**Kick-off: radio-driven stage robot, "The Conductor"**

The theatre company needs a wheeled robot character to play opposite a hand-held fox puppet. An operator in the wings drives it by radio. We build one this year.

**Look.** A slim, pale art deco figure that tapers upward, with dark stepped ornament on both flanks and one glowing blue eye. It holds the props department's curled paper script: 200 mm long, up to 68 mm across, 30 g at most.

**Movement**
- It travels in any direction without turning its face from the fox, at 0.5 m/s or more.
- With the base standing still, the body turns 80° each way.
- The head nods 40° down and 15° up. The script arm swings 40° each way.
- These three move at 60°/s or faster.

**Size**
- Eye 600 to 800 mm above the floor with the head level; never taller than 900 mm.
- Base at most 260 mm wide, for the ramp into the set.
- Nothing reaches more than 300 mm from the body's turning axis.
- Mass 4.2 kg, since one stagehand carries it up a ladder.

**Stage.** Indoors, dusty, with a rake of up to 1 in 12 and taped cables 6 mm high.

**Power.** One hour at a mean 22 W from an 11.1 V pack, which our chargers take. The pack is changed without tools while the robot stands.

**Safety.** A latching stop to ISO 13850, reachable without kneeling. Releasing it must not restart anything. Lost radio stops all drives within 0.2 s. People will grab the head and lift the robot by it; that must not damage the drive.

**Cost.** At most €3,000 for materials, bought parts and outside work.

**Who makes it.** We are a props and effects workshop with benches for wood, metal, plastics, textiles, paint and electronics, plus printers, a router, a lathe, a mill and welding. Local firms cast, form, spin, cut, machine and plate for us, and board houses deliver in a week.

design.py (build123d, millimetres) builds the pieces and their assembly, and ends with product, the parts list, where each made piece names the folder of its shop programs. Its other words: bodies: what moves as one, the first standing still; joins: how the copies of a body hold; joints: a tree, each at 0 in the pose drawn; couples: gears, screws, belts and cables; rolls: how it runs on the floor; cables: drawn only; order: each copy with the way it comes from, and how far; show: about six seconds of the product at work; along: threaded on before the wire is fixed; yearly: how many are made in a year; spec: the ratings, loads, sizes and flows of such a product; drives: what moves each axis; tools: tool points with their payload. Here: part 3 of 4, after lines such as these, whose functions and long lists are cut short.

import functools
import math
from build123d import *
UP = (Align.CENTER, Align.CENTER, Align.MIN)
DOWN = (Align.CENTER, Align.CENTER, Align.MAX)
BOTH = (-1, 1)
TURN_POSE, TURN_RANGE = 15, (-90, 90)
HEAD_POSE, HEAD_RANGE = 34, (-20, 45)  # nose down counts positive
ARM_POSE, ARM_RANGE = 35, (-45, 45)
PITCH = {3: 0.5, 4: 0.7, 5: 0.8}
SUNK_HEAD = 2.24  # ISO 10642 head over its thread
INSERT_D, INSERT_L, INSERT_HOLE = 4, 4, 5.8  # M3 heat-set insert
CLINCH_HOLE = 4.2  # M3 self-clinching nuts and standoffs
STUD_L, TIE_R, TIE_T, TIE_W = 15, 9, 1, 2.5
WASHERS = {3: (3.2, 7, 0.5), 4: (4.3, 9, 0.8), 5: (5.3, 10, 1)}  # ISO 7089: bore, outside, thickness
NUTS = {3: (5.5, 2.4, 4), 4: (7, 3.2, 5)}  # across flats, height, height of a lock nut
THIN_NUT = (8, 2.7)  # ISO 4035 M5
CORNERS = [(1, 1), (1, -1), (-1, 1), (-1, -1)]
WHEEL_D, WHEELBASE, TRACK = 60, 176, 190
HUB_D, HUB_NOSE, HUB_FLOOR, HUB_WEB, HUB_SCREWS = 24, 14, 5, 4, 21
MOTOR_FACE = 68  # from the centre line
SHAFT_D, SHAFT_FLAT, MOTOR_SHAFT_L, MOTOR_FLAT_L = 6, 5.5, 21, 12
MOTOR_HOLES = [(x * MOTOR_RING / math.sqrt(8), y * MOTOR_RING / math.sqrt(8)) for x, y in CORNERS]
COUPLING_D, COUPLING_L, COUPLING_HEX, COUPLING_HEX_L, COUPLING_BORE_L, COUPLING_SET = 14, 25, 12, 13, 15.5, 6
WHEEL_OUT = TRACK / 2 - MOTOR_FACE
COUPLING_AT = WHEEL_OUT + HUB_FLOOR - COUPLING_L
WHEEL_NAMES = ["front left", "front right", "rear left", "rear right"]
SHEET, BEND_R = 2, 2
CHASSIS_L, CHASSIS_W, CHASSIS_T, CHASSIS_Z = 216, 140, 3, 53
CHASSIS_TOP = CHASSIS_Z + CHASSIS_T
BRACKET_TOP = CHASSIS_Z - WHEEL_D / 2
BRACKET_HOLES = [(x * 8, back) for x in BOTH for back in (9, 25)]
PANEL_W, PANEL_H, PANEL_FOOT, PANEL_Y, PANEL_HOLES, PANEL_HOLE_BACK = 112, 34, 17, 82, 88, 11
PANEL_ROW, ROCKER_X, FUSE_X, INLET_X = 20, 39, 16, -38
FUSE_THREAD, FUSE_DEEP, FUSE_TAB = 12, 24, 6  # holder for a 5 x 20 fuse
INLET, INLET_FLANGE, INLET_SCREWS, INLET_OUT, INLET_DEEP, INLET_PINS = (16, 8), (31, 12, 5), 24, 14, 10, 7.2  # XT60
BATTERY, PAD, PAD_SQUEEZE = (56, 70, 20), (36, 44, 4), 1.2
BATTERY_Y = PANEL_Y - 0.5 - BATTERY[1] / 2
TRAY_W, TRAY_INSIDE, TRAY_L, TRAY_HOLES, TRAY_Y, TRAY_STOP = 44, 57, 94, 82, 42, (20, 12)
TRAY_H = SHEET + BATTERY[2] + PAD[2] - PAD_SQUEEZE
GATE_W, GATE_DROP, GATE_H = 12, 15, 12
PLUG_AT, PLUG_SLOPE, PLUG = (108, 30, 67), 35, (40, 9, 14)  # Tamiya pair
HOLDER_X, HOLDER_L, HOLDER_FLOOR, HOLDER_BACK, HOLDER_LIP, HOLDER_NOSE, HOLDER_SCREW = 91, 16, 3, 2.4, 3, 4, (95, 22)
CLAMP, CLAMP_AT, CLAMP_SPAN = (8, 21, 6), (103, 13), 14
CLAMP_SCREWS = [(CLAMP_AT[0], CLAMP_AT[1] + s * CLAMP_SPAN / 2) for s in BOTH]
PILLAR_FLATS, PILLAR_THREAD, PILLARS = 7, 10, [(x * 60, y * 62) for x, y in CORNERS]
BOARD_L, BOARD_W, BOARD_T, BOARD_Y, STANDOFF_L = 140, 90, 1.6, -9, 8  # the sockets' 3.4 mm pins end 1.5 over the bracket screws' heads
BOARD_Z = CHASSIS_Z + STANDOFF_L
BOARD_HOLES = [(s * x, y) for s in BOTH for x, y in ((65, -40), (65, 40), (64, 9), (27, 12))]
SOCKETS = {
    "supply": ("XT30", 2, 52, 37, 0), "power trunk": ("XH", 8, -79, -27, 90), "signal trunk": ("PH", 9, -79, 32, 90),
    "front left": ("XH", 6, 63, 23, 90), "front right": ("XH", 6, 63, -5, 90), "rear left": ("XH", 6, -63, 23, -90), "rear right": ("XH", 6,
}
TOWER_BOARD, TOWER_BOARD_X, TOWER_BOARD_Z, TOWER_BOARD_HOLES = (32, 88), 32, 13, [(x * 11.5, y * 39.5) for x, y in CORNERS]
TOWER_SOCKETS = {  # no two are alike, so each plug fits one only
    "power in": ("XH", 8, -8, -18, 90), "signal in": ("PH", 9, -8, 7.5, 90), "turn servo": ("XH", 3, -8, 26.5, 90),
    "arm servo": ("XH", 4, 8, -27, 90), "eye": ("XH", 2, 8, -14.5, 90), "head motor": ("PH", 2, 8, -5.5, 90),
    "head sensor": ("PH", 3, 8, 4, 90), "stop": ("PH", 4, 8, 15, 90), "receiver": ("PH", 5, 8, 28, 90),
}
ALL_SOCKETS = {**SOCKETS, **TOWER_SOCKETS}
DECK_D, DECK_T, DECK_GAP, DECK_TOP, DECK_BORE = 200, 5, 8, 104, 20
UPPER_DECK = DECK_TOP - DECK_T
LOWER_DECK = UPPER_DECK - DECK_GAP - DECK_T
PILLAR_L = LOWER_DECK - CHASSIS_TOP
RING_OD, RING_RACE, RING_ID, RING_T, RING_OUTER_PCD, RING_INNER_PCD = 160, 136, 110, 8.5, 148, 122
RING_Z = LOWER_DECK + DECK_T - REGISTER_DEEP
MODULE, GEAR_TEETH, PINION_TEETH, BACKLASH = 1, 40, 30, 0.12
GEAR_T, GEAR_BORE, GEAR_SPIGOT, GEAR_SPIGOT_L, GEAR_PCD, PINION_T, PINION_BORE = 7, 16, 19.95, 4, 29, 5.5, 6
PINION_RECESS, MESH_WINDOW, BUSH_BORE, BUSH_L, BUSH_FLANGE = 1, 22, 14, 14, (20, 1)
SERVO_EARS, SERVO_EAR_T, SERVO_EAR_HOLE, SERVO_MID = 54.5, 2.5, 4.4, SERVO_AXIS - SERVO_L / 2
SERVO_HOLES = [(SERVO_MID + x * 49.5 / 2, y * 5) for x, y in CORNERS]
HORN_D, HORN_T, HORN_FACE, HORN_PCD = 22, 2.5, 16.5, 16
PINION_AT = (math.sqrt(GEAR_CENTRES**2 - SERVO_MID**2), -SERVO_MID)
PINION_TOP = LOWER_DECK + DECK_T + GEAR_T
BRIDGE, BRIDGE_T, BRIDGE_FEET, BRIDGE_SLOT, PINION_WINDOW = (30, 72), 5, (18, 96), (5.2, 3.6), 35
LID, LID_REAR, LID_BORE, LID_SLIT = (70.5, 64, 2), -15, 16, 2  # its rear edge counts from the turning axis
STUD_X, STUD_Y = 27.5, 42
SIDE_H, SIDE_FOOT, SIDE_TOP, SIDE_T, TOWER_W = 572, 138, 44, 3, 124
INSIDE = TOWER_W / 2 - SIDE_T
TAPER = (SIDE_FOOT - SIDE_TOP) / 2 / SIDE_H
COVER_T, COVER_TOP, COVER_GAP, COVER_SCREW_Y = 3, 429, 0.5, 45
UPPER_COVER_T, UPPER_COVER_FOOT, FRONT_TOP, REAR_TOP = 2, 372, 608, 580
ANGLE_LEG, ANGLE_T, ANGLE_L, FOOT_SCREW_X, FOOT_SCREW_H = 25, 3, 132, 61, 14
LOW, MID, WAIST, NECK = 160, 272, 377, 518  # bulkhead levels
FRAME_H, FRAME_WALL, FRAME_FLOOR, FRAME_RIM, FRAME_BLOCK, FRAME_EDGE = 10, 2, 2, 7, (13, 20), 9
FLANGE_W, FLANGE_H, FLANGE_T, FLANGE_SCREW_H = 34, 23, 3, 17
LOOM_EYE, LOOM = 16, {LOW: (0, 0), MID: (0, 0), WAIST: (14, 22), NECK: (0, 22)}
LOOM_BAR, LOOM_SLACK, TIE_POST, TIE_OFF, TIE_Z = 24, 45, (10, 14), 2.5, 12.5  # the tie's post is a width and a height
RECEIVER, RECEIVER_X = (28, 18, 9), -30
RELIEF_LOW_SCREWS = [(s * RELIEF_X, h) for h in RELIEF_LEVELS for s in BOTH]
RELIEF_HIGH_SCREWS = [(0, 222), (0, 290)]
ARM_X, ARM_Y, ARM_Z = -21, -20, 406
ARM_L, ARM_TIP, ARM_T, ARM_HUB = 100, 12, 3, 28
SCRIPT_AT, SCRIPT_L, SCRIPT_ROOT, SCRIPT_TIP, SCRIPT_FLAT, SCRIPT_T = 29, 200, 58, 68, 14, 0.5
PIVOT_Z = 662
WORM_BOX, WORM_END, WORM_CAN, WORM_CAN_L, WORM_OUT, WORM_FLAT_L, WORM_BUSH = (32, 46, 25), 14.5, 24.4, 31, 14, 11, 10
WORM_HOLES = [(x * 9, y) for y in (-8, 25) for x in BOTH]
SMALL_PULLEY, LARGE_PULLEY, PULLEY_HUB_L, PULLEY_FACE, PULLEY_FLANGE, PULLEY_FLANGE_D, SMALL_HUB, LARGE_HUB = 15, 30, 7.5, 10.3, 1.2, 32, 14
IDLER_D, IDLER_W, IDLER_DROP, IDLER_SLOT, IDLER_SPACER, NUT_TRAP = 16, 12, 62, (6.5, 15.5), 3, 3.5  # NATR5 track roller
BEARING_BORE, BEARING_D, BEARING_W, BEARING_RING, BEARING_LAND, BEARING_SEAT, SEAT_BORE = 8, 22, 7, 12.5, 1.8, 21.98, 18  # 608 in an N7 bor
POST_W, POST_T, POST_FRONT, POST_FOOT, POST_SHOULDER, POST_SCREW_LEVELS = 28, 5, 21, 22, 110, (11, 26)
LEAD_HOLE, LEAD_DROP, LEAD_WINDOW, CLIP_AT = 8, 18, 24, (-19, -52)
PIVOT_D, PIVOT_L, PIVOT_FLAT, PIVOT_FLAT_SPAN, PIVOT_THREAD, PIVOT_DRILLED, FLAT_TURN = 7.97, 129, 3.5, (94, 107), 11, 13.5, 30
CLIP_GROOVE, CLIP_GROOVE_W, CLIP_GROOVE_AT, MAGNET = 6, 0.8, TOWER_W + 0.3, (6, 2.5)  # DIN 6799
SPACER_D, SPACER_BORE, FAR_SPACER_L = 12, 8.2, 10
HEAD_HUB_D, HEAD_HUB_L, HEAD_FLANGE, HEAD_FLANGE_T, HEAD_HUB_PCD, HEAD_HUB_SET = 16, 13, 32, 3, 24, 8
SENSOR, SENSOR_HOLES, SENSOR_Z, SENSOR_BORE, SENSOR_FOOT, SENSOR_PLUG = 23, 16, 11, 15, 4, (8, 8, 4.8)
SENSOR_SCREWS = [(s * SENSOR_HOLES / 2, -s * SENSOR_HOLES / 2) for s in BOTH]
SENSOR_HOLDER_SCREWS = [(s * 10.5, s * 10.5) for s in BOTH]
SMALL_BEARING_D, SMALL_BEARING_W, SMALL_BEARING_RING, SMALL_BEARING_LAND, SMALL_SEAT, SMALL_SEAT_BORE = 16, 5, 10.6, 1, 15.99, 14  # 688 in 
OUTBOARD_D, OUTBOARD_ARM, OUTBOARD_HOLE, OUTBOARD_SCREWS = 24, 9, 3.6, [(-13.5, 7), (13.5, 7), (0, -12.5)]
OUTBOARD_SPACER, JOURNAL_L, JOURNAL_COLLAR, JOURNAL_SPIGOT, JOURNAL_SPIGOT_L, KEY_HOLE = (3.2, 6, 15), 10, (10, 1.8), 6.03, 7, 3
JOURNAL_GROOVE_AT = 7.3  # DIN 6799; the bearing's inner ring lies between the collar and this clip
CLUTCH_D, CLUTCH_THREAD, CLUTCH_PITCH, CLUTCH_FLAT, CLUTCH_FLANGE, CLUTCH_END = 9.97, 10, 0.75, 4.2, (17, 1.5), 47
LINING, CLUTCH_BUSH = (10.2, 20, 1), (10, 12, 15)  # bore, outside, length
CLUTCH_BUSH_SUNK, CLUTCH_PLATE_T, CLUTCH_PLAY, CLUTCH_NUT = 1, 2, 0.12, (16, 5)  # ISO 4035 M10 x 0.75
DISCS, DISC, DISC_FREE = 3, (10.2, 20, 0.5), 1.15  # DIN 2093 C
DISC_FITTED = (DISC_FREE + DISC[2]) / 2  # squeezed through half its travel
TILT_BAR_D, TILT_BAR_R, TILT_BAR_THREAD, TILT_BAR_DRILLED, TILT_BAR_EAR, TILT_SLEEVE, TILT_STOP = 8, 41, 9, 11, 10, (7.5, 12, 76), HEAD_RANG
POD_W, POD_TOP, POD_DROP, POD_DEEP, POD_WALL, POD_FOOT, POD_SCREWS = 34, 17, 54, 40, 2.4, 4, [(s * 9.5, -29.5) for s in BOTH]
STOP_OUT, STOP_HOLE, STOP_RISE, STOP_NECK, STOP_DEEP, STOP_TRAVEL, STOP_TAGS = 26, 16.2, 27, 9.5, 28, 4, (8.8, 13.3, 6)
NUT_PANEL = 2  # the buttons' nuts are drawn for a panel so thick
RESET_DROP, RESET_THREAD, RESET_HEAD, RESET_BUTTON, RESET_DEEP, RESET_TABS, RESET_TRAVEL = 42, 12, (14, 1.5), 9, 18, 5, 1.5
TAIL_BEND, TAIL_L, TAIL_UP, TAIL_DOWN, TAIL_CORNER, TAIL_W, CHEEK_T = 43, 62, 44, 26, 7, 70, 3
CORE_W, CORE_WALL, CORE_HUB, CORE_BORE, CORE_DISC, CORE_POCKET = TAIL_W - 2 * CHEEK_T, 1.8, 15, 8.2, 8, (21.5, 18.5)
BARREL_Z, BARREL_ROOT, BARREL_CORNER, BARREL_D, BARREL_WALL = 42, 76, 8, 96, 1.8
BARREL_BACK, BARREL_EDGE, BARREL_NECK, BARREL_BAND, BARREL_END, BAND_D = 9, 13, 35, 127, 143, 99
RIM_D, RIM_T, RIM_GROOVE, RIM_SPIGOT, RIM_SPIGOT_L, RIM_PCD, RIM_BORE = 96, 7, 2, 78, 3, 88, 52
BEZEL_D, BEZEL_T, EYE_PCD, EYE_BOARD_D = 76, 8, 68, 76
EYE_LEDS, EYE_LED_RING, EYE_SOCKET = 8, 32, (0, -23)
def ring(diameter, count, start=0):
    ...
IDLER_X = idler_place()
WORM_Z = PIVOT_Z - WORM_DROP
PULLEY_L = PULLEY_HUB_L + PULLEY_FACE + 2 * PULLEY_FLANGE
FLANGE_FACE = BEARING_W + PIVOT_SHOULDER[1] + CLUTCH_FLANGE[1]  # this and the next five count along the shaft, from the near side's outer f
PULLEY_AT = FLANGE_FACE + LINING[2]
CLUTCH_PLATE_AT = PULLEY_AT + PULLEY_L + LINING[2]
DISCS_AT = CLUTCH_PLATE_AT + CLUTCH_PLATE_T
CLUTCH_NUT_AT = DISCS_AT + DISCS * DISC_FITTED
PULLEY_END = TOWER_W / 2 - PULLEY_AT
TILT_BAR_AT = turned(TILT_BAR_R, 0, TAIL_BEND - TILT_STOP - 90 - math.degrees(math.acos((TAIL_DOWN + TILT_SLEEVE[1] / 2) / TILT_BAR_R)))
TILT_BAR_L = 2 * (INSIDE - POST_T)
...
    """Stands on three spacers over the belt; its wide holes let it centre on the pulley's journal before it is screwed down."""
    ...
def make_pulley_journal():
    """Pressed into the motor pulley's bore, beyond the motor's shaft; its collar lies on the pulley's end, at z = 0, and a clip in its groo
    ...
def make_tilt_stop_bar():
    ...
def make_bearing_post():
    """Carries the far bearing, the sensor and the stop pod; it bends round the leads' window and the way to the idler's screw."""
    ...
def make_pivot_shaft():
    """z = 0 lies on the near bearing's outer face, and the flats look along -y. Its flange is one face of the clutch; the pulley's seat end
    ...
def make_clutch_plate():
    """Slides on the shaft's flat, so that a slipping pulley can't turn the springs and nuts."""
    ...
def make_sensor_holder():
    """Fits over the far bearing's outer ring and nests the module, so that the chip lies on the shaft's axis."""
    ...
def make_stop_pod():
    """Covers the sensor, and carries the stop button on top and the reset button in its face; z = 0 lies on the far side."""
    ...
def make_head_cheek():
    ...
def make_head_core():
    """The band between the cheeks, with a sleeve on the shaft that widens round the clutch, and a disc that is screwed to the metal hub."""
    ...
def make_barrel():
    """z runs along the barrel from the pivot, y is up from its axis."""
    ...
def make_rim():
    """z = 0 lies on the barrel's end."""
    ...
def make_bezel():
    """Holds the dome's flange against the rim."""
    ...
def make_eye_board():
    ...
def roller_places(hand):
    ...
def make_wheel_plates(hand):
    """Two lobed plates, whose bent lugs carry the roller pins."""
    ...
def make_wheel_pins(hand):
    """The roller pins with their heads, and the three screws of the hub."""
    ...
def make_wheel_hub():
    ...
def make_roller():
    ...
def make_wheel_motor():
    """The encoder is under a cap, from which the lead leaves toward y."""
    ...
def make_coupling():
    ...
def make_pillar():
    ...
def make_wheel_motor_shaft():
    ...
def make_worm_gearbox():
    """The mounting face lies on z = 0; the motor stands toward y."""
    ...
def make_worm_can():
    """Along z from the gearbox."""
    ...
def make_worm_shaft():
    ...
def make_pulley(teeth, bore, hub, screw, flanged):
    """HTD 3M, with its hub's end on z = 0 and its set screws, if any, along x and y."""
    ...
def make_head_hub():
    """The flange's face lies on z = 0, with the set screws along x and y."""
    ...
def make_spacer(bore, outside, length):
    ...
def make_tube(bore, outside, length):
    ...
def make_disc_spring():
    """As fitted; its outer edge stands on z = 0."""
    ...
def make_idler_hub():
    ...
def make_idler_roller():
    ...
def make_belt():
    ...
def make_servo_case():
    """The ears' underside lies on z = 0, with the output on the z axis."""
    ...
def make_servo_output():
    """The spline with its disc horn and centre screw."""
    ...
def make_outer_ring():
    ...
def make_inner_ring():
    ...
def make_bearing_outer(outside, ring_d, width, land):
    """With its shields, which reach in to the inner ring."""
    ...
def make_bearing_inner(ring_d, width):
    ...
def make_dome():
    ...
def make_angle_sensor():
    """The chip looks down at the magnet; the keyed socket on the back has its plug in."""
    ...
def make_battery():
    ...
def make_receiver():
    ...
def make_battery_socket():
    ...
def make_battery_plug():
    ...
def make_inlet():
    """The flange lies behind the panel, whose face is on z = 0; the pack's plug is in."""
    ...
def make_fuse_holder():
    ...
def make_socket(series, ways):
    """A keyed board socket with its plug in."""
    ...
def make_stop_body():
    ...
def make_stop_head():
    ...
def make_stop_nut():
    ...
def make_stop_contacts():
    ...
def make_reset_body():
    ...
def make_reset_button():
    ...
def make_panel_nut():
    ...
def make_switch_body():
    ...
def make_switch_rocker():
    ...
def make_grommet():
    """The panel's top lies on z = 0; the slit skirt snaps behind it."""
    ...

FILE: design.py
def make_loom_bush():
    """The flange's underside lies on z = 0."""
    bore, neck, (flange, rim) = BUSH_BORE / 2, GEAR_BORE / 2 + 0.02, BUSH_FLANGE
    end = rim - BUSH_L
    return turned_body([(bore, rim - 0.6), (bore + 0.6, rim), (flange / 2, rim), (flange / 2, 0), (neck, 0), (neck, end + 0.3), (neck - 0.3, end), (bore + 0.4, end), (bore, end + 0.4)])


def make_cable_tie():
    """Drawn closed about z."""
    with BuildPart() as tie:
        with BuildSketch():
            for r, mode in ((TIE_R + TIE_T, Mode.ADD), (TIE_R, Mode.SUBTRACT)):
                Circle(r, mode=mode)
                Rectangle(r, r, align=Align.MAX, mode=mode)
        extrude(amount=TIE_W / 2, both=True)
        with Locations((-TIE_R - TIE_T / 2, -TIE_R - 1.8, 0)):
            Box(5, 3.6, 4.7)
    return tie.part


def make_lead_clip():
    """Its sticky base lies on z = 0, and the leads run along y."""
    with BuildPart() as clip:
        with BuildSketch(Plane.XZ):
            Rectangle(9, 1.2, align=(Align.CENTER, Align.MIN))
            with Locations((0, 2.4)):
                RectangleRounded(6.4, 4.4, 1.6)
                RectangleRounded(4, 2.4, 1, mode=Mode.SUBTRACT)
                Rectangle(1, 3, align=(Align.CENTER, Align.MIN), mode=Mode.SUBTRACT)
        extrude(amount=5, both=True)
    return clip.part


# ======== Standard parts


def socket_screw(d, length, head, key, top):
    """head: its outline above the shank, from the bottom up."""
    body = turned_body([(0, -length), (0.38 * d, -length), (d / 2, 0.12 * d - length), *head, (0, top)])
    with BuildPart() as screw:
        add(body)
        with BuildSketch(Plane.XY.offset(top)):
            RegularPolygon(key / 2, 6, major_radius=False)
        extrude(amount=-0.4 * d, mode=Mode.SUBTRACT)
    return screw.part


def make_button_screw(d, length):
    r, h = 0.95 * d, 0.55 * d
    return socket_screw(d, length, [(d / 2, 0), (r, 0), (r, 0.15 * h), (0.9 * r, 0.4 * h), (0.7 * r, 0.75 * h), (0.45 * r, h)], {3: 2, 4: 2.5, 5: 3}[d], h)


def make_cap_screw(d, length):
    r = {3: 5.5, 4: 7, 5: 8.5}[d] / 2
    return socket_screw(d, length, [(d / 2, 0), (r, 0), (r, 0.9 * d), (0.9 * r, d)], {3: 2.5, 4: 3, 5: 4}[d], d)


def make_countersunk_screw(d, length):
    r = SUNK_HEAD * d / 2
    return socket_screw(d, length, [(d / 2, d / 2 - r), (r, 0)], {3: 2, 4: 2.5}[d], 0)


def make_thumb_screw():
    """M3 x 6, with a collar under its knurled head."""
    with BuildPart() as screw:
        with BuildSketch(Plane.XY.offset(5)):
            Circle(6)
            with PolarLocations(6, 34):
                Rectangle(0.6, 0.6, rotation=45, mode=Mode.SUBTRACT)
        extrude(amount=2.5)
        Cylinder(3, 5, align=UP)
        Cylinder(3 / 2, 6, align=DOWN)
        chamfer(screw.edges().group_by(Axis.Z)[0], 0.3)
    return screw.part


def make_stud():
    return turned_body([(0, 0), (1.5, 0), (1.5, STUD_L - 0.36), (1.14, STUD_L), (0, STUD_L)])


def make_set_screw(d, length):
    return socket_screw(d, length, [(d / 2, 0)], d / 2, 0)


def make_tapping_screw(length):
    return turned_body([(0, -length), (0.2, -length), (1.1, 1.8 - length), (1.1, 0), (2.1, 0), (2.1, 1), (1.4, 1.8), (0, 1.8)])


def make_insert():
    return turned_body([(1.5, -INSERT_L), (INSERT_D / 2, -INSERT_L), (INSERT_D / 2, 0), (1.5, 0)])


def make_clinch_nut():
    return turned_body([(1.5, -0.9), (CLINCH_HOLE / 2, -0.9), (CLINCH_HOLE / 2, 0), (3.15, 0), (3.15, 1.5), (1.5, 1.5)])


def make_standoff():
    return turned_body([(1.5, 0), (CLINCH_HOLE / 2, 0), (CLINCH_HOLE / 2, STANDOFF_L), (1.5, STANDOFF_L)])


def make_washer(d):
    bore, outside, thickness = WASHERS[d]
    return turned_body([(bore / 2, 0), (outside / 2, 0), (outside / 2, thickness), (bore / 2, thickness)])


def make_magnet():
    return turned_body([(0, 0), (MAGNET[0] / 2, 0), (MAGNET[0] / 2, MAGNET[1]), (0, MAGNET[1])])


def make_nut(d, flats, height):
    with BuildPart() as nut:
        with BuildSketch():
            RegularPolygon(flats / 2, 6, major_radius=False)
            Circle(d / 2, mode=Mode.SUBTRACT)
        extrude(amount=height)
    return nut.part


def make_lock_nut(d):
    flats, height, top = NUTS[d]
    nut = make_nut(d, flats, height)
    with BuildPart() as lock_nut:
        add(nut)
        add(turned_body([(d / 2, height), (0.47 * flats, height), (0.47 * flats, top - 0.6), (0.4 * flats, top), (d / 2, top)]))
    return lock_nut.part


def make_e_clip():
    with BuildPart() as clip:
        with BuildSketch():
            Circle(6)
            Circle(CLIP_GROOVE / 2, mode=Mode.SUBTRACT)
            Rectangle(7, 5.3, align=(Align.MIN, Align.CENTER), mode=Mode.SUBTRACT)
        extrude(amount=0.7)
    return clip.part


# ======== Where things stand

FLIP = Rot(180, 0, 0)
AXLES = [Plane(origin=(x * WHEELBASE / 2, y * MOTOR_FACE, WHEEL_D / 2), x_dir=(-y, 0, 0), z_dir=(0, y, 0)).location for x, y in CORNERS]
WHEELS = [axle * Pos(0, 0, WHEEL_OUT) for axle in AXLES]
HANDS = [-x * y for x, y in CORNERS]  # seen from above, the top rollers form an X
ROLLER_PLACES = [wheel * place for wheel, hand in zip(WHEELS, HANDS) for place in roller_places(hand)]
BOARD = Pos(0, BOARD_Y, BOARD_Z)
PANEL = Location((0, PANEL_Y, CHASSIS_Z - SHEET), (90, 0, 0))
SWITCH, FUSE, INLET_PLACE = (PANEL * Pos(x, PANEL_ROW) * FLIP for x in (ROCKER_X, FUSE_X, INLET_X))
GATE = PANEL * Pos(0, GATE_H, -SHEET)
PLUG_PLACE = Location(PLUG_AT, (0, PLUG_SLOPE, 0))
TOWER = Rot(0, 0, TURN_POSE)
SIDES = [TOWER * Rot(0, 0, turn) * Pos(0, -INSIDE, DECK_TOP) * Rot(90, 0, 0) for turn in (0, 180)]  # near, far; z looks out
PIVOTS = [side * Pos(0, PIVOT_Z - DECK_TOP, 0) for side in SIDES]
FACES = [TOWER * Rot(0, 0, turn) * Plane(origin=(SIDE_FOOT / 2, 0, DECK_TOP), x_dir=(0, 1, 0), z_dir=(1, 0, TAPER)).location for turn in (0, 180)]  # front, rear
STUDS = [TOWER * Pos(STUD_X, s * STUD_Y, DECK_TOP) for s in BOTH]
TOWER_BOARD_PLACE = TOWER * Pos(TOWER_BOARD_X, 0, MID + TOWER_BOARD_Z)
SOCKET_PLACES = {name: board * Location((x, y, BOARD_T), (0, 0, turn)) for board, places in ((BOARD, SOCKETS), (TOWER_BOARD_PLACE, TOWER_SOCKETS)) for name, (_, _, x, y, turn) in places.items()}
TURN_SERVO = TOWER * Pos(*PINION_AT, PINION_TOP + HORN_FACE) * Rot(0, 0, 90) * FLIP
MESH = TURN_POSE + math.degrees(math.atan2(PINION_AT[1], PINION_AT[0]))
PINION_TURN = MESH + 180 + (MESH * GEAR_TEETH + 180) / PINION_TEETH  # a gap faces each tooth of the fixed gear
TURN_HORN = Pos(TURN_SERVO.position) * Rot(0, 0, PINION_TURN) * FLIP
ARM_SERVO = TOWER * Plane(origin=(ARM_X, ARM_Y + HORN_FACE, ARM_Z), x_dir=(0, 0, -1), z_dir=(0, -1, 0)).location
ARM_HORN = ARM_SERVO * Rot(0, 0, -90 - ARM_POSE)
ARM = ARM_HORN * Pos(0, 0, HORN_FACE)
WORM = TOWER * Plane(origin=(0, -TOWER_W / 2, WORM_Z), x_dir=(-1, 0, 0), z_dir=(0, 1, 0)).location
WORM_CAN_PLACE = WORM * Pos(0, WORM_BOX[1] - WORM_END, -WORM_BOX[2] / 2) * Rot(-90, 0, 0)
WORM_PULLEY = WORM * Pos(0, 0, SIDE_T + (POST_T - PULLEY_HUB_L) / 2)  # its set screws lie in the middle of the drive plate
OUTBOARD = WORM * Pos(0, 0, SIDE_T + 2 * POST_T + OUTBOARD_SPACER[2])
TILT_BAR = PIVOTS[0] * Pos(*TILT_BAR_AT, -POST_T) * FLIP
IDLER = PIVOTS[0] * Pos(IDLER_X, -IDLER_DROP, -POST_T) * FLIP
LEAD_CLIP = PIVOTS[0] * Pos(*CLIP_AT) * FLIP
HEAD = TOWER * Pos(0, 0, PIVOT_Z) * Rot(0, HEAD_POSE, 0)
TAIL = HEAD * Rot(0, -TAIL_BEND, 0) * Rot(90, 0, 0)  # z looks out of the near side
FLAT = TAIL * Rot(0, 0, FLAT_TURN)  # the shaft's flat looks along y
SHAFT = FLAT * Pos(0, 0, TOWER_W / 2) * FLIP
HEAD_PULLEY = FLAT * Pos(0, 0, PULLEY_END - PULLEY_L)
HEAD_HUB = FLAT * Pos(0, 0, -CORE_W / 2) * Rot(0, 180, 0)
BARREL = HEAD * Plane(origin=(0, 0, BARREL_Z), x_dir=(0, 1, 0), z_dir=(1, 0, 0)).location
RIM = BARREL * Pos(0, 0, BARREL_END)
EYE_BOARD = RIM * Pos(0, 0, -RIM_SPIGOT_L - BOARD_T)
EYE_PLUG = EYE_BOARD * Pos(*EYE_SOCKET) * FLIP
POD = PIVOTS[1] * Pos(0, 0, SIDE_T)
STOP = POD * Plane(origin=(0, POD_TOP, STOP_OUT), x_dir=(0, 0, 1), z_dir=(0, 1, 0)).location
RESET = POD * Pos(0, -RESET_DROP, POD_DEEP)


def at(frame, points, z=0, flip=False):
    """Places on a frame's plane at z; flipped, they look the other way."""
    return [frame * Pos(x, y, z) * (FLIP if flip else Location()) for x, y in points]


def set_screws(frame, z, flat, d, length):
    """One on a shaft's flat, along y, and one on its round, along x."""
    return [frame * aim((0, flat + length, z), (0, 1, 0)), frame * aim((d / 2 + length, 0, z), (1, 0, 0))]


if __name__ == "__main__":
    ORIGIN = Location()

    m3 = {length: make_button_screw(3, length) for length in (5, 6, 8, 10, 12, 25)}
    m4 = {length: make_button_screw(4, length) for length in (10, 12, 14)}
    sunk3, set3, set4, stud = {length: make_countersunk_screw(3, length) for length in (8, 10, 12)}, make_set_screw(3, 4), make_set_screw(4, 5), make_stud()
    lock_nut, panel_nut, tie = {d: make_lock_nut(d) for d in NUTS}, make_panel_nut(), make_cable_tie()
    washer, on_washer = {d: make_washer(d) for d in WASHERS}, {d: Pos(0, 0, size[2]) for d, size in WASHERS.items()}
    insert, clinch, standoff, grommet = make_insert(), make_clinch_nut(), make_standoff(), make_grommet()
    bracket, motor, motor_shaft, coupling, pillar = make_motor_bracket(), make_wheel_motor(), make_wheel_motor_shaft(), make_coupling(), make_pillar()
    hub, roller, plates, pins = make_wheel_hub(), make_roller(), {h: make_wheel_plates(h) for h in BOTH}, {h: make_wheel_pins(h) for h in BOTH}
    servo, output, angle, cheek = make_servo_case(), make_servo_output(), make_foot_angle(), make_head_cheek()
    lower_relief, upper_relief, outer, inner = make_lower_relief(), make_upper_relief(), make_bearing_outer(BEARING_D, BEARING_RING, BEARING_W, BEARING_LAND), make_bearing_inner(BEARING_RING, BEARING_W)
    outboard_spacer, lining, disc, clutch_nut = make_spacer(*OUTBOARD_SPACER), make_tube(*LINING), make_disc_spring(), make_nut(CLUTCH_THREAD, *CLUTCH_NUT)
    pairs = {name: make_socket(*socket[:2]) for name, socket in ALL_SOCKETS.items()}
    plugged = {name: SOCKET_PLACES[name] * pair for name, pair in pairs.items()}
    cap3, foot_screw, eye_screw, sensor_screw = {length: make_cap_screw(3, length) for length in (8, 10, 12)}, make_cap_screw(4, 12), make_tapping_screw(16), make_tapping_screw(6.5)
    flange_holes = [axle * aim((x, BRACKET_TOP, -back), (0, 1, 0)) for axle in AXLES for x, back in BRACKET_HOLES]
    reliefs = [side * Pos(0, 0, SIDE_T) for side in SIDES]
    horn_holes, hub_holes = ring(HORN_PCD, 4, 45), ring(HEAD_HUB_PCD, 4, 45)
    pillar_tops, ring_holes = at(ORIGIN, PILLARS, LOWER_DECK + DECK_T), at(ORIGIN, ring(RING_OUTER_PCD, 4), LOWER_DECK, True)
    gear_holes, bridge_holes = at(ORIGIN, ring(GEAR_PCD, 3), LOWER_DECK, True), [p * Pos(0, 0, ANGLE_T + BRIDGE_T) for p in STUDS]
    tray_holes, panel_holes = (at(ORIGIN, holes, CHASSIS_Z - SHEET, True) for holes in (chassis_taps()[:2], chassis_taps()[2:4]))
    ear_holes = at(TURN_SERVO, SERVO_HOLES, 0, True) + at(ARM_SERVO, SERVO_HOLES, SERVO_EAR_T)
    foot_holes = at(SIDES[0], [(-FOOT_SCREW_X, FOOT_SCREW_H)]) + at(SIDES[1], [(s * FOOT_SCREW_X, FOOT_SCREW_H) for s in BOTH])
    assembly = Compound(children=[
        Pos(0, 0, CHASSIS_Z) * make_chassis_plate(),  # Chassis plate-1
        *[p * standoff for p in at(Pos(0, BOARD_Y), BOARD_HOLES, CHASSIS_Z)],  # Board standoff
        *[Pos(s * WHEELBASE / 2, 0, CHASSIS_TOP) * grommet for s in BOTH],  # Grommet
        *[axle * bracket for axle in AXLES],  # Motor bracket
        *[p * Pos(0, 0, -SHEET) * FLIP * clinch for p in flange_holes],  # Bracket nut
        *[p * Pos(0, 0, CHASSIS_T) * m3[8] for p in flange_holes],  # Bracket screw, thread lock
        *[axle * motor for axle in AXLES],  # Wheel motor
        *[axle * motor_shaft for axle in AXLES],  # Wheel motor shaft
        *[p * m3[5] for axle in AXLES for p in at(axle, MOTOR_HOLES, SHEET)],  # Motor screw, thread lock
        *[axle * Pos(0, 0, COUPLING_AT) * coupling for axle in AXLES],  # Coupling
        *[p * set3 for axle in AXLES for p in set_screws(axle, COUPLING_AT + COUPLING_SET, SHAFT_FLAT - SHAFT_D / 2, SHAFT_D, 4)],  # Coupling set screw, thread lock
        *[wheel * hub for wheel in WHEELS],  # Mecanum hub
        *[wheel * plates[1] for wheel, hand in zip(WHEELS, HANDS) if hand > 0],  # Right hand mecanum plates
        *[wheel * plates[-1] for wheel, hand in zip(WHEELS, HANDS) if hand < 0],  # Left hand mecanum plates
        *[wheel * pins[1] for wheel, hand in zip(WHEELS, HANDS) if hand > 0],  # Right hand mecanum pins
        *[wheel * pins[-1] for wheel, hand in zip(WHEELS, HANDS) if hand < 0],  # Left hand mecanum pins
        *[p * roller for p in ROLLER_PLACES],  # Mecanum roller
        *[wheel * Pos(0, 0, HUB_FLOOR + HUB_WEB) * m4[12] for wheel in WHEELS],  # Wheel screw, thread lock
        Pos(0, TRAY_Y, CHASSIS_Z - PAD[2]) * make_battery_pad(),  # Battery pad-1
        Pos(0, BATTERY_Y, CHASSIS_Z - TRAY_H + SHEET) * make_battery(),  # Battery-1
        Pos(0, TRAY_Y, CHASSIS_Z - TRAY_H) * make_battery_tray(),  # Battery tray-1
        *[p * washer[3] for p in tray_holes],  # Chassis washer
        *[p * on_washer[3] * m3[6] for p in tray_holes],  # Underside screw, thread lock
        PANEL * make_switch_panel(),  # Switch panel-1
        *[p * m3[5] for p in panel_holes],  # Panel screw, thread lock
        GATE * make_battery_gate(),  # Battery gate-1
        GATE * Pos(0, 0, 2 * SHEET) * clinch,  # Gate nut-1
        GATE * FLIP * make_thumb_screw(),  # Gate thumb screw-1
        INLET_PLACE * make_inlet(),  # Battery inlet-1
        *[p * m3[6] for p in at(INLET_PLACE, ring(INLET_SCREWS, 2))],  # Inlet screw
        FUSE * make_fuse_holder(),  # Fuse holder-1
        FUSE * panel_nut,  # Fuse holder nut-1
        SWITCH * make_switch_body(),  # Main switch-1
        SWITCH * make_switch_rocker(),  # Main switch rocker-1
        Pos(HOLDER_X, 0, CHASSIS_TOP) * make_plug_holder(),  # Plug holder-1
        Pos(*HOLDER_SCREW, CHASSIS_TOP + HOLDER_FLOOR) * m3[6],  # Holder screw-1
        Pos(*CLAMP_AT, CHASSIS_TOP + HOLDER_FLOOR) * make_lead_clamp(),  # Lead clamp-1
        *[p * m3[12] for p in at(ORIGIN, CLAMP_SCREWS, CHASSIS_TOP + HOLDER_FLOOR + CLAMP[2])],  # Clamp screw, nylon patch
        PLUG_PLACE * make_battery_socket(),  # Battery socket-1
        PLUG_PLACE * make_battery_plug(),  # Battery plug-1
        BOARD * make_main_board(),  # Main board-1
        *[p * m3[6] for p in at(BOARD, BOARD_HOLES, BOARD_T)],  # Board screw
        *[plugged[name] for name in WHEEL_NAMES],  # Wheel connector
        plugged["supply"],  # Supply connector-1
        *[plugged[name] for name in ("power trunk", "power in")],  # Power trunk connector
        *[plugged[name] for name in ("signal trunk", "signal in")],  # Signal trunk connector
        *[p * pillar for p in at(ORIGIN, PILLARS, CHASSIS_TOP)],  # Pillar
        *[p * m4[10] for p in at(ORIGIN, PILLARS, CHASSIS_Z, True)],  # Pillar screw, thread lock
        Pos(0, 0, LOWER_DECK) * make_lower_deck(),  # Lower deck-1
        *[p * washer[4] for p in pillar_tops + ring_holes],  # Large deck washer
        *[p * washer[3] for p in gear_holes],  # Small deck washer
        *[p * on_washer[4] * m4[12] for p in pillar_tops],  # Deck screw, nylon patch
        Pos(0, 0, LOWER_DECK + DECK_T) * make_turn_gear(),  # Turn gear-1
        *[p * on_washer[3] * m3[12] for p in gear_holes],  # Gear screw, nylon patch
        Pos(0, 0, PINION_TOP) * make_loom_bush(),  # Loom bush-1
        Pos(0, 0, RING_Z) * make_outer_ring(),  # Turntable outer ring-1
        *[p * on_washer[4] * m4[12] for p in ring_holes],  # Outer ring screw, nylon patch
        TOWER * Pos(0, 0, UPPER_DECK - RING_T) * make_inner_ring(),  # Turntable inner ring-1
        TOWER * Pos(0, 0, UPPER_DECK) * make_upper_deck(),  # Upper deck-1
        TOWER * Pos(PINION_AT[0], 0, DECK_TOP + ANGLE_T) * make_servo_bridge(),  # Servo bridge-1
        TOWER * Pos(PINION_AT[0], 0, DECK_TOP + ANGLE_T - LID[2]) * make_clear_lid(),  # Clear lid-1
        *[p * stud for p in STUDS],  # Bridge stud
        *[p * washer[3] for p in bridge_holes],  # Bridge washer
        *[p * on_washer[3] * lock_nut[3] for p in bridge_holes],  # Bridge nut
        *[p * servo for p in (TURN_SERVO, ARM_SERVO)],  # Servo case
        *[p * output for p in (TURN_HORN, ARM_HORN)],  # Servo output
        *[p * washer[3] for p in ear_holes],  # Servo washer
        *[p * on_washer[3] * m3[8] for p in ear_holes],  # Servo screw, nylon patch
        TURN_HORN * Pos(0, 0, HORN_FACE) * make_turn_pinion(),  # Turn pinion-1
        *[p * sunk3[8] for p in at(TURN_HORN, horn_holes, HORN_FACE + PINION_T)],  # Pinion screw, thread lock
        *[side * Rot(-90, 0, 0) * angle for side in SIDES],  # Foot angle
        *[p * m4[14] for p in at(TOWER, ring(RING_INNER_PCD, 4, 45), DECK_TOP + ANGLE_T)],  # Inner ring screw, nylon patch
        SIDES[0] * make_near_side(),  # Near side-1
        SIDES[1] * make_far_side(),  # Far side-1
        *[p * Pos(0, 0, SIDE_T) * foot_screw for p in foot_holes],  # Foot screw
        *[p * Pos(0, 0, -ANGLE_T) * FLIP * lock_nut[4] for p in foot_holes],  # Foot nut
        *[p * cap3[8] for p in at(SIDES[0], [NEAR_SCREW], SIDE_T) + at(SIDES[1], FAR_SCREWS, SIDE_T)],  # Side screw
        *[p * lower_relief for p in reliefs],  # Lower relief
        *[p * upper_relief for p in reliefs],  # Upper relief
        *[p * insert for p in at(reliefs[0], RELIEF_LOW_SCREWS, 0, True) + at(reliefs[1], RELIEF_LOW_SCREWS[2:], 0, True)],  # Lower relief insert
        *[p * insert for frame in reliefs for p in at(frame, RELIEF_HIGH_SCREWS, 0, True)],  # Upper relief insert
        *[p * m3[10] for p in at(SIDES[0], RELIEF_LOW_SCREWS, -FLANGE_T, True)],  # Flange screw
        *[p * m3[8] for p in at(SIDES[0], RELIEF_HIGH_SCREWS, 0, True) + at(SIDES[1], RELIEF_HIGH_SCREWS + RELIEF_LOW_SCREWS[2:], 0, True)],  # Relief screw
        TOWER * Pos(0, 0, LOW) * make_low_bulkhead(),  # Low bulkhead-1
        TOWER * Pos(0, 0, MID) * make_mid_bulkhead(),  # Mid bulkhead-1
        TOWER * Pos(0, 0, WAIST) * make_arm_frame(),  # Arm frame-1
        TOWER * Pos(0, 0, NECK) * make_neck_bulkhead(),  # Neck bulkhead-1
        *[TOWER * Pos(0, 0, level) * p * insert for level in LOOM for p in frame_inserts(level)],  # Frame insert
        *[p * insert for p in at(ARM_SERVO, SERVO_HOLES)],  # Servo insert
        TOWER * Pos(RECEIVER_X, 0, MID + FRAME_FLOOR) * make_receiver(),  # Radio receiver-1
        TOWER_BOARD_PLACE * make_tower_board(),  # Tower board-1
        *[p * insert for p in at(TOWER_BOARD_PLACE, TOWER_BOARD_HOLES)],  # Tower board insert
        *[p * m3[6] for p in at(TOWER_BOARD_PLACE, TOWER_BOARD_HOLES, BOARD_T)],  # Tower board screw
        plugged["turn servo"],  # Turn servo connector-1
        plugged["arm servo"],  # Arm servo connector-1
        plugged["head motor"],  # Head motor connector-1
        plugged["head sensor"],  # Head sensor connector-1
        plugged["stop"],  # Stop connector-1
        plugged["receiver"],  # Receiver connector-1
        *[TOWER * Pos(x, y + TIE_OFF, level + TIE_Z) * tie for level, (x, y) in LOOM.items() if level > LOW],  # Cable tie
        FACES[0] * make_front_cover(),  # Front cover-1
        FACES[1] * make_rear_cover(),  # Rear cover-1
        FACES[0] * Pos(0, 0, -UPPER_COVER_T) * make_upper_front_cover(),  # Upper front cover-1
        FACES[1] * Pos(0, 0, -UPPER_COVER_T) * make_upper_rear_cover(),  # Upper rear cover-1
        *[p * m3[8] for rear, face in enumerate(FACES) for p in at(face, cover_screws((LOW, MID), rear), COVER_T)],  # Cover screw
        *[p * m3[10] for rear, face in enumerate(FACES) for p in at(face, cover_screws((WAIST,), rear), COVER_T)],  # Lap screw
        *[p * m3[6] for rear, face in enumerate(FACES) for p in at(face, cover_screws((NECK,), rear))],  # Upper cover screw
        ARM * make_arm(),  # Arm-1
        *[p * m3[6] for p in at(ARM, horn_holes, ARM_T)],  # Arm screw, thread lock
        ARM * Pos(SCRIPT_AT, 0, ARM_T) * make_script(),  # Script-1
        WORM * make_worm_gearbox(),  # Head motor gearbox-1
        WORM_CAN_PLACE * make_worm_can(),  # Head motor can-1
        WORM * make_worm_shaft(),  # Head motor shaft-1
        *[p * m3[12] for p in at(WORM, WORM_HOLES, SIDE_T + POST_T)],  # Gearbox screw, nylon patch
        WORM_PULLEY * make_pulley(SMALL_PULLEY, SHAFT_D, SMALL_HUB, 3, False),  # Motor pulley-1
        *[p * set3 for p in set_screws(WORM_PULLEY, PULLEY_HUB_L / 2, SHAFT_FLAT - SHAFT_D / 2, SHAFT_D, 4)],  # Motor pulley set screw, thread lock
        WORM_PULLEY * Pos(0, 0, PULLEY_L) * make_pulley_journal(),  # Pulley journal-1
        WORM_PULLEY * Pos(0, 0, PULLEY_L + JOURNAL_GROOVE_AT + 0.05) * Rot(0, 0, -90) * make_e_clip(),  # Journal clip-1
        *[p * outboard_spacer for p in at(WORM, OUTBOARD_SCREWS, SIDE_T + POST_T)],  # Outboard spacer
        OUTBOARD * make_outboard_plate(),  # Outboard plate-1
        OUTBOARD * Pos(0, 0, -SEAT_DEEP) * make_bearing_outer(SMALL_BEARING_D, SMALL_BEARING_RING, SMALL_BEARING_W, SMALL_BEARING_LAND),  # Outboard bearing outer ring-1
        OUTBOARD * Pos(0, 0, -SEAT_DEEP) * make_bearing_inner(SMALL_BEARING_RING, SMALL_BEARING_W),  # Outboard bearing inner ring-1
        *[p * washer[3] for p in at(OUTBOARD, OUTBOARD_SCREWS)],  # Outboard washer
        *[p * on_washer[3] * m3[25] for p in at(OUTBOARD, OUTBOARD_SCREWS)],  # Outboard screw, nylon patch
        PIVOTS[0] * Pos(0, 0, -INSIDE - BELT_Y) * make_belt(),  # Head belt-1
        HEAD_PULLEY * make_pulley(LARGE_PULLEY, CLUTCH_BUSH[1], LARGE_HUB, None, True),  # Head pulley-1
        SHAFT * Pos(0, 0, PULLEY_AT + CLUTCH_BUSH_SUNK) * make_spacer(*CLUTCH_BUSH),  # Clutch bush-1
        *[SHAFT * Pos(0, 0, z) * lining for z in (FLANGE_FACE, PULLEY_AT + PULLEY_L)],  # Clutch lining
        SHAFT * Pos(0, 0, CLUTCH_PLATE_AT) * make_clutch_plate(),  # Clutch plate-1
        *[SHAFT * Pos(0, 0, DISCS_AT + (k + k % 2) * DISC_FITTED) * Rot(180 * k, 0, 0) * disc for k in range(DISCS)],  # Clutch spring
        *[SHAFT * Pos(0, 0, CLUTCH_NUT_AT + k * CLUTCH_NUT[1]) * clutch_nut for k in range(2)],  # Clutch nut
        IDLER * make_spacer(*WASHERS[5][:2], IDLER_SPACER),  # Idler spacer-1
        IDLER * Pos(0, 0, IDLER_SPACER) * make_idler_hub(),  # Idler hub-1
        IDLER * Pos(0, 0, IDLER_SPACER) * make_idler_roller(),  # Idler roller-1
        IDLER * Pos(0, 0, IDLER_SPACER + IDLER_W) * washer[5],  # Idler washer-1
        IDLER * Pos(0, 0, IDLER_SPACER + IDLER_W) * on_washer[5] * make_button_screw(5, 20),  # Idler screw, nylon patch-1
        IDLER * Pos(0, 0, NUT_TRAP - POST_T) * FLIP * make_nut(5, *THIN_NUT),  # Idler nut-1
        PIVOTS[0] * make_drive_plate(),  # Drive plate-1
        PIVOTS[1] * make_bearing_post(),  # Bearing post-1
        *[p * insert for pivot in PIVOTS for p in at(pivot, POST_SCREWS, -POST_T)],  # Socket insert
        *[p * sunk3[10] for pivot in PIVOTS for p in at(pivot, POST_SCREWS)],  # Socket screw, nylon patch
        TILT_BAR * make_tilt_stop_bar(),  # Tilt stop bar-1
        TILT_BAR * Pos(0, 0, (TILT_BAR_L - TILT_SLEEVE[2]) / 2) * make_tube(*TILT_SLEEVE),  # Tilt stop sleeve-1
        *[pivot * Pos(*hole) * sunk3[12] for pivot, hole in zip(PIVOTS, TILT_BAR_HOLES)],  # Tilt stop screw, nylon patch
        LEAD_CLIP * make_lead_clip(),  # Lead clip-1
        *[pivot * Pos(0, 0, SIDE_T - BEARING_W) * outer for pivot in PIVOTS],  # Bearing outer ring
        *[pivot * Pos(0, 0, SIDE_T - BEARING_W) * inner for pivot in PIVOTS],  # Bearing inner ring
        SHAFT * make_pivot_shaft(),  # Pivot shaft-1
        TAIL * Pos(0, 0, TOWER_W / 2) * washer[5],  # Pivot washer-1
        TAIL * Pos(0, 0, TOWER_W / 2) * on_washer[5] * make_cap_screw(5, 10),  # Pivot screw, thread lock-1
        SHAFT * Pos(0, 0, CLIP_GROOVE_AT + 0.05) * make_e_clip(),  # Pivot clip-1
        SHAFT * Pos(0, 0, PIVOT_L - MAGNET[1]) * make_magnet(),  # Sensor magnet-1
        HEAD_HUB * Pos(0, 0, HEAD_HUB_L) * make_spacer(SPACER_BORE, SPACER_D, FAR_SPACER_L),  # Far spacer-1
        PIVOTS[1] * make_sensor_holder(),  # Sensor holder-1
        *[p * m3[8] for p in at(PIVOTS[1], SENSOR_HOLDER_SCREWS, SENSOR_FOOT)],  # Sensor holder screw, nylon patch
        PIVOTS[1] * Pos(0, 0, SENSOR_Z) * make_angle_sensor(),  # Head encoder-1
        *[p * sensor_screw for p in at(PIVOTS[1], SENSOR_SCREWS, SENSOR_Z + BOARD_T)],  # Encoder screw
        POD * make_stop_pod(),  # Stop pod-1
        *[p * cap3[12] for p in at(POD, POD_SCREWS, POD_FOOT)],  # Pod screw, nylon patch
        STOP * make_stop_body(),  # Stop button body-1
        STOP * make_stop_head(),  # Stop button head-1
        STOP * Pos(0, 0, NUT_PANEL - POD_WALL) * make_stop_nut(),  # Stop button nut-1
        STOP * make_stop_contacts(),  # Stop button contacts-1
        RESET * make_reset_body(),  # Reset button body-1
        RESET * make_reset_button(),  # Reset button-1
        RESET * Pos(0, 0, NUT_PANEL - POD_WALL) * panel_nut,  # Reset button nut-1
        TAIL * make_head_core(),  # Head core-1
        *[TAIL * Pos(0, 0, z) * cheek for z in (CORE_W / 2, -TAIL_W / 2)],  # Head cheek
        HEAD_HUB * make_head_hub(),  # Head hub-1
        *[p * insert for p in at(HEAD_HUB, hub_holes)],  # Hub insert
        *[p * sunk3[8] for p in at(HEAD_HUB, hub_holes, HEAD_FLANGE_T)],  # Hub screw, nylon patch
        *[p * set4 for p in set_screws(HEAD_HUB, HEAD_HUB_SET, PIVOT_FLAT, PIVOT_D, 5)],  # Hub set screw, thread lock
        *[p * insert for s in BOTH for p in at(TAIL, CHEEK_SCREWS, s * CORE_W / 2, s < 0)],  # Core insert
        BARREL * make_barrel(),  # Barrel-1
        *[p * cap3[10] for s in BOTH for p in at(TAIL, CHEEK_SCREWS, s * BARREL_ROOT / 2, s < 0)],  # Barrel screw
        *[p * insert for p in at(RIM, ring(RIM_PCD, 3, 90))],  # Barrel insert
        RIM * make_rim(),  # Rim-1
        *[p * m3[12] for p in at(RIM, ring(RIM_PCD, 3, 90), RIM_T)],  # Rim screw
        RIM * Pos(0, 0, RIM_T) * make_dome(),  # Eye dome-1
        RIM * Pos(0, 0, RIM_T) * make_bezel(),  # Bezel-1
        EYE_BOARD * make_eye_board(),  # Eye board-1
        *[p * pairs["eye"] for p in (EYE_PLUG, SOCKET_PLACES["eye"])],  # Eye connector
        *[p * eye_screw for p in at(EYE_BOARD, ring(EYE_PCD, 3, 30), 0, True)],  # Eye screw
    ])


# ======== The product


def spot(frame, x=0, y=0, z=0):
    return [round(v, 4) for v in (frame * Pos(x, y, z)).position]


def way(frame, x=0, y=0, z=1):
    return [round(v, 6) for v in ((frame * Pos(x, y, z)).position - frame.position).normalized()]


def each(name, count, first=1):
    return [f"{name}-{k}" for k in range(first, first + count)]


def made(name, material, finish):
    return {name: {"folder": name.lower().replace(" ", "_"), "material": material, "finish": finish}}


def unit(name, material, finish, grams, threads=(), **more):
    return {"bought": name, "material": material, "finish": finish, "grams": grams, **({"threads": threads} if threads else {}), **more}


def tapped(d, points, top, bottom):
    return [{"male": False, "d": d, "pitch": PITCH[d], "from": [x, y, top], "to": [x, y, bottom]} for x, y in points]


def set_threads(d, bore, hub, z):
    return [{"male": False, "d": d, "pitch": PITCH[d], "from": [x * bore / 2, y * bore / 2, z], "to": [x * hub / 2, y * hub / 2, z]} for x, y in ((0, 1), (1, 0))]

def fine_thread(male, d, pitch, start, end):
    return [{"male": male, "d": d, "pitch": pitch, "from": [0, 0, start], "to": [0, 0, end]}]


def put(copies, direction, travel=30, **more):
    return {"put": [copies] if isinstance(copies, str) else copies, "from": list(direction), "travel": travel, **more}


def group(name, *steps):
    return {"group": name, "steps": [{"put": [step]} if isinstance(step, str) else step for step in steps]}


def hinge(name, on, moves, frame, **more):
    return {"name": name, "type": "hinge", "on": on, "moves": moves, "at": spot(frame), "axis": way(frame), **more}


def cable(d, finish, *stations):
    """Each station is a body, a frame, a point in it and the cable's heading there."""
    return {"d": d, "finish": finish, "through": [[body, spot(frame, *point), way(frame, *heading)] for body, frame, point, heading in stations]}


WORLD = Location()
RISE, SINK = (0, 0, 1), (0, 0, -1)
NEAR, FAR, AHEAD = way(SIDES[0]), way(SIDES[1]), way(RIM)
WHITE, BLACK, DARK_METAL = "#f1efec plastic", "#161616 plastic", "#141414 anodised aluminium"
SHEET_ALUMINIUM, BAR_ALUMINIUM = "aluminium 5052-H32", "aluminium 6061-T6"
WHEEL_MOTOR = "gear motor 37 mm, central shaft, 12 V, 19:1, 440 rpm, 0.21 N m, 2.3 A stall, capped Hall encoder, with lead"
WORM_MOTOR = "worm gear motor JGY-370, 12 V, 40 rpm, 0.4 N m, 1.3 A stall, self-locking"
SERVO = "hobby servo standard 60 g, digital, 270 deg, 1.8 N m at 6 V, potentiometer, 25T disc horn"
MECANUM, TURNTABLE = "mecanum wheel 60 mm, 8 rollers, 12 mm hexagon", "turntable ball bearing ring 160 x 110 x 9"
STOP_BUTTON, MAIN_SWITCH = "emergency stop button 16 mm, 30 mm head, twist release, 1 NC", "round rocker switch, hole 23, on-off, 16 A 250 V"
BATTERY_CONNECTOR = "Tamiya battery connector pair, keyed, 15 A"
RESET_SWITCH, FUSE_HOLDER = "panel push button 12 mm, momentary, flush, 2 A", "panel fuse holder 5 x 20, 16 A, with 15 A fuse"
TRACK_ROLLER = "yoke track roller NATR5, 5 x 16 x 12, needle bearing"
CONNECTOR_PIECES = {
    **dict.fromkeys(WHEEL_NAMES, "Wheel connector"), **dict.fromkeys(("power trunk", "power in"), "Power trunk connector"), **dict.fromkeys(("signal trunk", "signal in"), "Signal trunk connector"),
    **{name: f"{name.capitalize()} connector" for name in ("supply", "turn servo", "arm servo", "eye", "head motor", "head sensor", "stop", "receiver")},
}
STANDARD_PARTS = {
    "ISO7380 M3x5": ["Motor screw, thread lock", "Panel screw, thread lock"],
    "ISO7380 M3x6": ["Underside screw, thread lock", "Inlet screw", "Holder screw", "Board screw", "Tower board screw", "Upper cover screw", "Arm screw, thread lock"],
    "ISO7380 M3x8": ["Servo screw, nylon patch", "Relief screw", "Cover screw", "Sensor holder screw, nylon patch"],
    "ISO7380 M3x10": ["Flange screw", "Lap screw"], "ISO7380 M3x12": ["Gear screw, nylon patch", "Rim screw", "Gearbox screw, nylon patch", "Clamp screw, nylon patch"],
    "ISO7380 M3x25": ["Outboard screw, nylon patch"],
    "ISO7380 M4x12": ["Wheel screw, thread lock", "Deck screw, nylon patch", "Outer ring screw, nylon patch"],
    "ISO7380 M4x10": ["Pillar screw, thread lock"], "ISO7380 M4x14": ["Inner ring screw, nylon patch"], "ISO7380 M5x20": ["Idler screw, nylon patch"],
    "ISO10642 M3x8": ["Pinion screw, thread lock", "Hub screw, nylon patch"], "ISO10642 M3x10": ["Socket screw, nylon patch"], "ISO10642 M3x12": ["Tilt stop screw, nylon patch"],
    "ISO4762 M3x8": ["Side screw"], "ISO4762 M3x10": ["Barrel screw"], "ISO4762 M4x12": ["Foot screw"], "ISO4762 M3x12": ["Pod screw, nylon patch"], "ISO4762 M5x10": ["Pivot screw, thread lock"],
    "ISO4026 M3x4": ["Coupling set screw, thread lock", "Motor pulley set screw, thread lock"],
    "ISO4026 M4x5": ["Hub set screw, thread lock"],
    "TAPPING 2.2x6.5": ["Encoder screw"], "TAPPING 2.2x16": ["Eye screw"],
    "ISO7089 M3": ["Chassis washer", "Small deck washer", "Bridge washer", "Servo washer", "Outboard washer"], "ISO7089 M4": ["Large deck washer"], "ISO7089 M5": ["Pivot washer", "Idler washer"],
    "ISO10511 M3": ["Bridge nut"], "ISO10511 M4": ["Foot nut"], "ISO4035 M5": ["Idler nut"], "ISO4035 M10x0.75": ["Clutch nut"],
    "INSERT M3x4": ["Lower relief insert", "Upper relief insert", "Frame insert", "Servo insert", "Tower board insert", "Socket insert", "Core insert", "Hub insert", "Barrel insert"],
    "CLINCH M3": ["Bracket nut", "Gate nut"], "STANDOFF M3x8": ["Board standoff"], "STUD M3x15": ["Bridge stud"], "DIN6799 6": ["Pivot clip", "Journal clip"],
    "BEARING 608": ["Bearing outer ring", "Bearing inner ring"], "BEARING 688": ["Outboard bearing outer ring", "Outboard bearing inner ring"],
}
pieces = {
    **made("Chassis plate", SHEET_ALUMINIUM, DARK_METAL), **made("Motor bracket", SHEET_ALUMINIUM, DARK_METAL),
    **made("Battery tray", SHEET_ALUMINIUM, DARK_METAL), **made("Battery gate", SHEET_ALUMINIUM, DARK_METAL), **made("Switch panel", SHEET_ALUMINIUM, DARK_METAL),
    **made("Battery pad", "foam", "black foam"), **made("Plug holder", "PETG", BLACK), **made("Lead clamp", "PETG", BLACK),
    **made("Main board", "FR4", "black"), **made("Tower board", "FR4", "black"), **made("Eye board", "FR4", "white"),
    **made("Lower deck", "acrylic", WHITE), **made("Upper deck", "acrylic", WHITE),
    **made("Turn gear", BAR_ALUMINIUM, "aluminium"), **made("Turn pinion", "brass C360", "brass"), **made("Servo bridge", SHEET_ALUMINIUM, "aluminium"), **made("Clear lid", "acrylic", "#e2eaec plastic"),
    **made("Foot angle", "aluminium 6063-T6", "aluminium"), **made("Near side", "ABS", WHITE), **made("Far side", "ABS", WHITE),
    **made("Front cover", "ABS", WHITE), **made("Rear cover", "ABS", WHITE), **made("Upper front cover", "ABS", WHITE), **made("Upper rear cover", "ABS", WHITE),
    **made("Low bulkhead", "PETG", WHITE), **made("Mid bulkhead", "PETG", WHITE), **made("Arm frame", "PETG", WHITE), **made("Neck bulkhead", "PETG", WHITE),
    **made("Lower relief", "PLA", "#262524 plastic"), **made("Upper relief", "PLA", "#262524 plastic"),
    **made("Arm", SHEET_ALUMINIUM, "aluminium"), **made("Drive plate", SHEET_ALUMINIUM, "aluminium"), **made("Bearing post", SHEET_ALUMINIUM, "aluminium"),
    **made("Outboard plate", SHEET_ALUMINIUM, "aluminium"), **made("Pulley journal", "stainless steel 303", "stainless steel"),
    **made("Clutch plate", "stainless steel 304", "stainless steel"), **made("Tilt stop bar", BAR_ALUMINIUM, "aluminium"),
    **made("Pivot shaft", "stainless steel 303", "stainless steel"), **made("Sensor holder", "PETG", WHITE), **made("Stop pod", "PETG", "#e8c010 plastic"),
    **made("Head cheek", "ABS", WHITE), **made("Head core", "PETG", WHITE), **made("Barrel", "PETG", "#f1efec paint"), **made("Rim", "PETG", WHITE), **made("Bezel", "PETG", BLACK),
    "Wheel motor": unit(WHEEL_MOTOR, "steel", "blackened steel", 150, tapped(3, MOTOR_HOLES, 0, -4)),
    "Wheel motor shaft": unit(WHEEL_MOTOR, "steel", "steel", 6),
    "Coupling": unit("wheel coupling, 6 mm bore to 12 mm hexagon, 25 long", "brass", "brass", 24,
                     set_threads(3, SHAFT_D, COUPLING_D, COUPLING_SET) + tapped(4, [(0, 0)], COUPLING_L, COUPLING_BORE_L + 0.6)),
    "Pillar": unit("hexagon standoff M4 x 30, female-female, 7 across flats, black aluminium", "aluminium", DARK_METAL, 3,
                   tapped(4, [(0, 0)], 0, PILLAR_THREAD) + tapped(4, [(0, 0)], PILLAR_L, PILLAR_L - PILLAR_THREAD)),
    "Mecanum hub": unit(MECANUM, "aluminium", "aluminium", 20),
    **{f"{hand} hand mecanum plates": unit(MECANUM, "aluminium", "#48484c paint", 11) for hand in ("Left", "Right")},
    **{f"{hand} hand mecanum pins": unit(MECANUM, "steel", "chrome", 17) for hand in ("Left", "Right")},
    "Mecanum roller": unit(MECANUM, "rubber", "#2a2826 rubber", 3.5),
    "Grommet": unit("nylon snap-in cable bushing for a 20 mm hole, 3 mm panel", "PA6", "black plastic", 1, flexible=True),
    "Loom bush": unit("nylon flanged bush 14 x 16 x 14, flange 20", "PA6", "black plastic", 0.9),
    "Lead clip": unit("self-adhesive nylon cable clip 9 x 10, for 4 mm", "PA6", "white plastic", 0.3, flexible=True),
    "Cable tie": unit("cable tie 2.5 x 100, nylon, 80 N", "PA6", "white plastic", 0.3, flexible=True),
    "Sensor magnet": unit("neodymium disc magnet 6 x 2.5, diametrically magnetised", "neodymium", "chrome", 0.5),
    "Battery": unit("lithium-ion battery pack 3S 11.1 V 3 Ah, 20 A, with protection board, thermistor and XT60 plug", "lithium cells in PVC", BLACK, 160),
    "Battery inlet": unit("XT60 panel socket with plug, 30 A", "PA6", "yellow plastic", 9, tapped(3, ring(INLET_SCREWS, 2), -SHEET, -SHEET - INLET_FLANGE[2])),
    "Gate thumb screw": unit("knurled thumb screw M3 x 6, with collar, head 12 x 7.5", "steel", "blackened steel", 3.5, fine_thread(True, 3, PITCH[3], 0, -6)),
    "Fuse holder": unit(FUSE_HOLDER, "PA6", "black plastic", 7, fine_thread(True, FUSE_THREAD, 1, 0, -10)),
    "Fuse holder nut": unit(FUSE_HOLDER, "PA6", "black plastic", 0.3, fine_thread(False, FUSE_THREAD, 1, -NUT_PANEL, -NUT_PANEL - 3)),
    "Battery socket": unit(BATTERY_CONNECTOR, "PA6", "white plastic", 3), "Battery plug": unit(BATTERY_CONNECTOR, "PA6", "white plastic", 3),
    "Stop button body": unit(STOP_BUTTON, "PA6", "black plastic", 5, fine_thread(True, 16, 1, -STOP_NECK, -0.5)),
    "Stop button head": unit(STOP_BUTTON, "PA6", "red plastic", 6), "Stop button contacts": unit(STOP_BUTTON, "PA6", "grey plastic", 5),
    "Stop button nut": unit(STOP_BUTTON, "PA6", "grey plastic", 1.5, fine_thread(False, 16, 1, -NUT_PANEL - 3.9, -NUT_PANEL)),
    "Reset button body": unit(RESET_SWITCH, "stainless steel 304", "stainless steel", 5, fine_thread(True, RESET_THREAD, 0.75, 0, -RESET_THREAD)),
    "Reset button": unit(RESET_SWITCH, "stainless steel 304", "stainless steel", 0.8),
    "Reset button nut": unit(RESET_SWITCH, "nickel brass", "nickel", 1.1, fine_thread(False, RESET_THREAD, 0.75, -NUT_PANEL, -NUT_PANEL - 3)),
    "Main switch": unit(MAIN_SWITCH, "PA6", "black plastic", 6), "Main switch rocker": unit(MAIN_SWITCH, "PC", "black plastic", 2.5),
    **{CONNECTOR_PIECES[name]: unit(f"JST {series} {ways}-way socket with plug, {3 if series == 'XH' else 2} A", "PA6", "black plastic", ways / 4)
       for name, (series, ways, *_) in ALL_SOCKETS.items() if name != "supply"},
    "Supply connector": unit("XT30 socket with plug, 15 A", "PA6", "yellow plastic", 2),
    "Turntable outer ring": unit(TURNTABLE, "aluminium", DARK_METAL, 119, tapped(4, ring(RING_OUTER_PCD, 4), 0, RING_T)),
    "Turntable inner ring": unit(TURNTABLE, "aluminium", DARK_METAL, 108, tapped(4, ring(RING_INNER_PCD, 4, 45), RING_T, 0)),
    "Servo case": unit(SERVO, "PA6-GF30", "black plastic", 59),
    "Servo output": unit(SERVO, "aluminium", "aluminium", 4, tapped(3, ring(HORN_PCD, 4, 45), HORN_FACE, HORN_FACE - HORN_T)),
    "Head motor gearbox": unit(WORM_MOTOR, "zinc alloy", "#3f4144 paint", 95, tapped(3, WORM_HOLES, 0, -5)),
    "Head motor can": unit(WORM_MOTOR, "steel", "#585a5e paint", 52), "Head motor shaft": unit(WORM_MOTOR, "steel", "steel", 8),
    "Motor pulley": unit("timing pulley HTD 3M, 15 teeth, 9 mm belt, bore 6, no flanges", "aluminium", "aluminium", 6, set_threads(3, SHAFT_D, SMALL_HUB, PULLEY_HUB_L / 2)),
    "Head pulley": unit("timing pulley HTD 3M, 30 teeth, 9 mm belt, plain bore 12 H7", "aluminium", "aluminium", 21.5),
    "Clutch bush": unit("wrapped composite bush 10 x 12 x 15", "steel", "steel", 3.8),
    "Clutch lining": unit("vulcanised fibre friction washer 10.2 x 20 x 1, dry", "vulcanised fibre", "#7a3226 plastic", 0.3),
    "Clutch spring": unit("disc spring DIN 2093 C, 20 x 10.2 x 0.5, 254 N", "spring steel 51CrV4", "blackened steel", 0.91, flexible=True),
    "Outboard spacer": unit("aluminium round spacer M3 x 15, plain, outside 6", "aluminium", "aluminium", 0.82),
    "Tilt stop sleeve": unit("rubber hose 7.5 x 12, EPDM, cut 76 long", "rubber EPDM", "black rubber", 6),
    "Head belt": unit("timing belt HTD 3M, 3 mm pitch, 9 wide, endless, 261 long, 87 teeth", "rubber", "black rubber", 5.1, flexible=True),
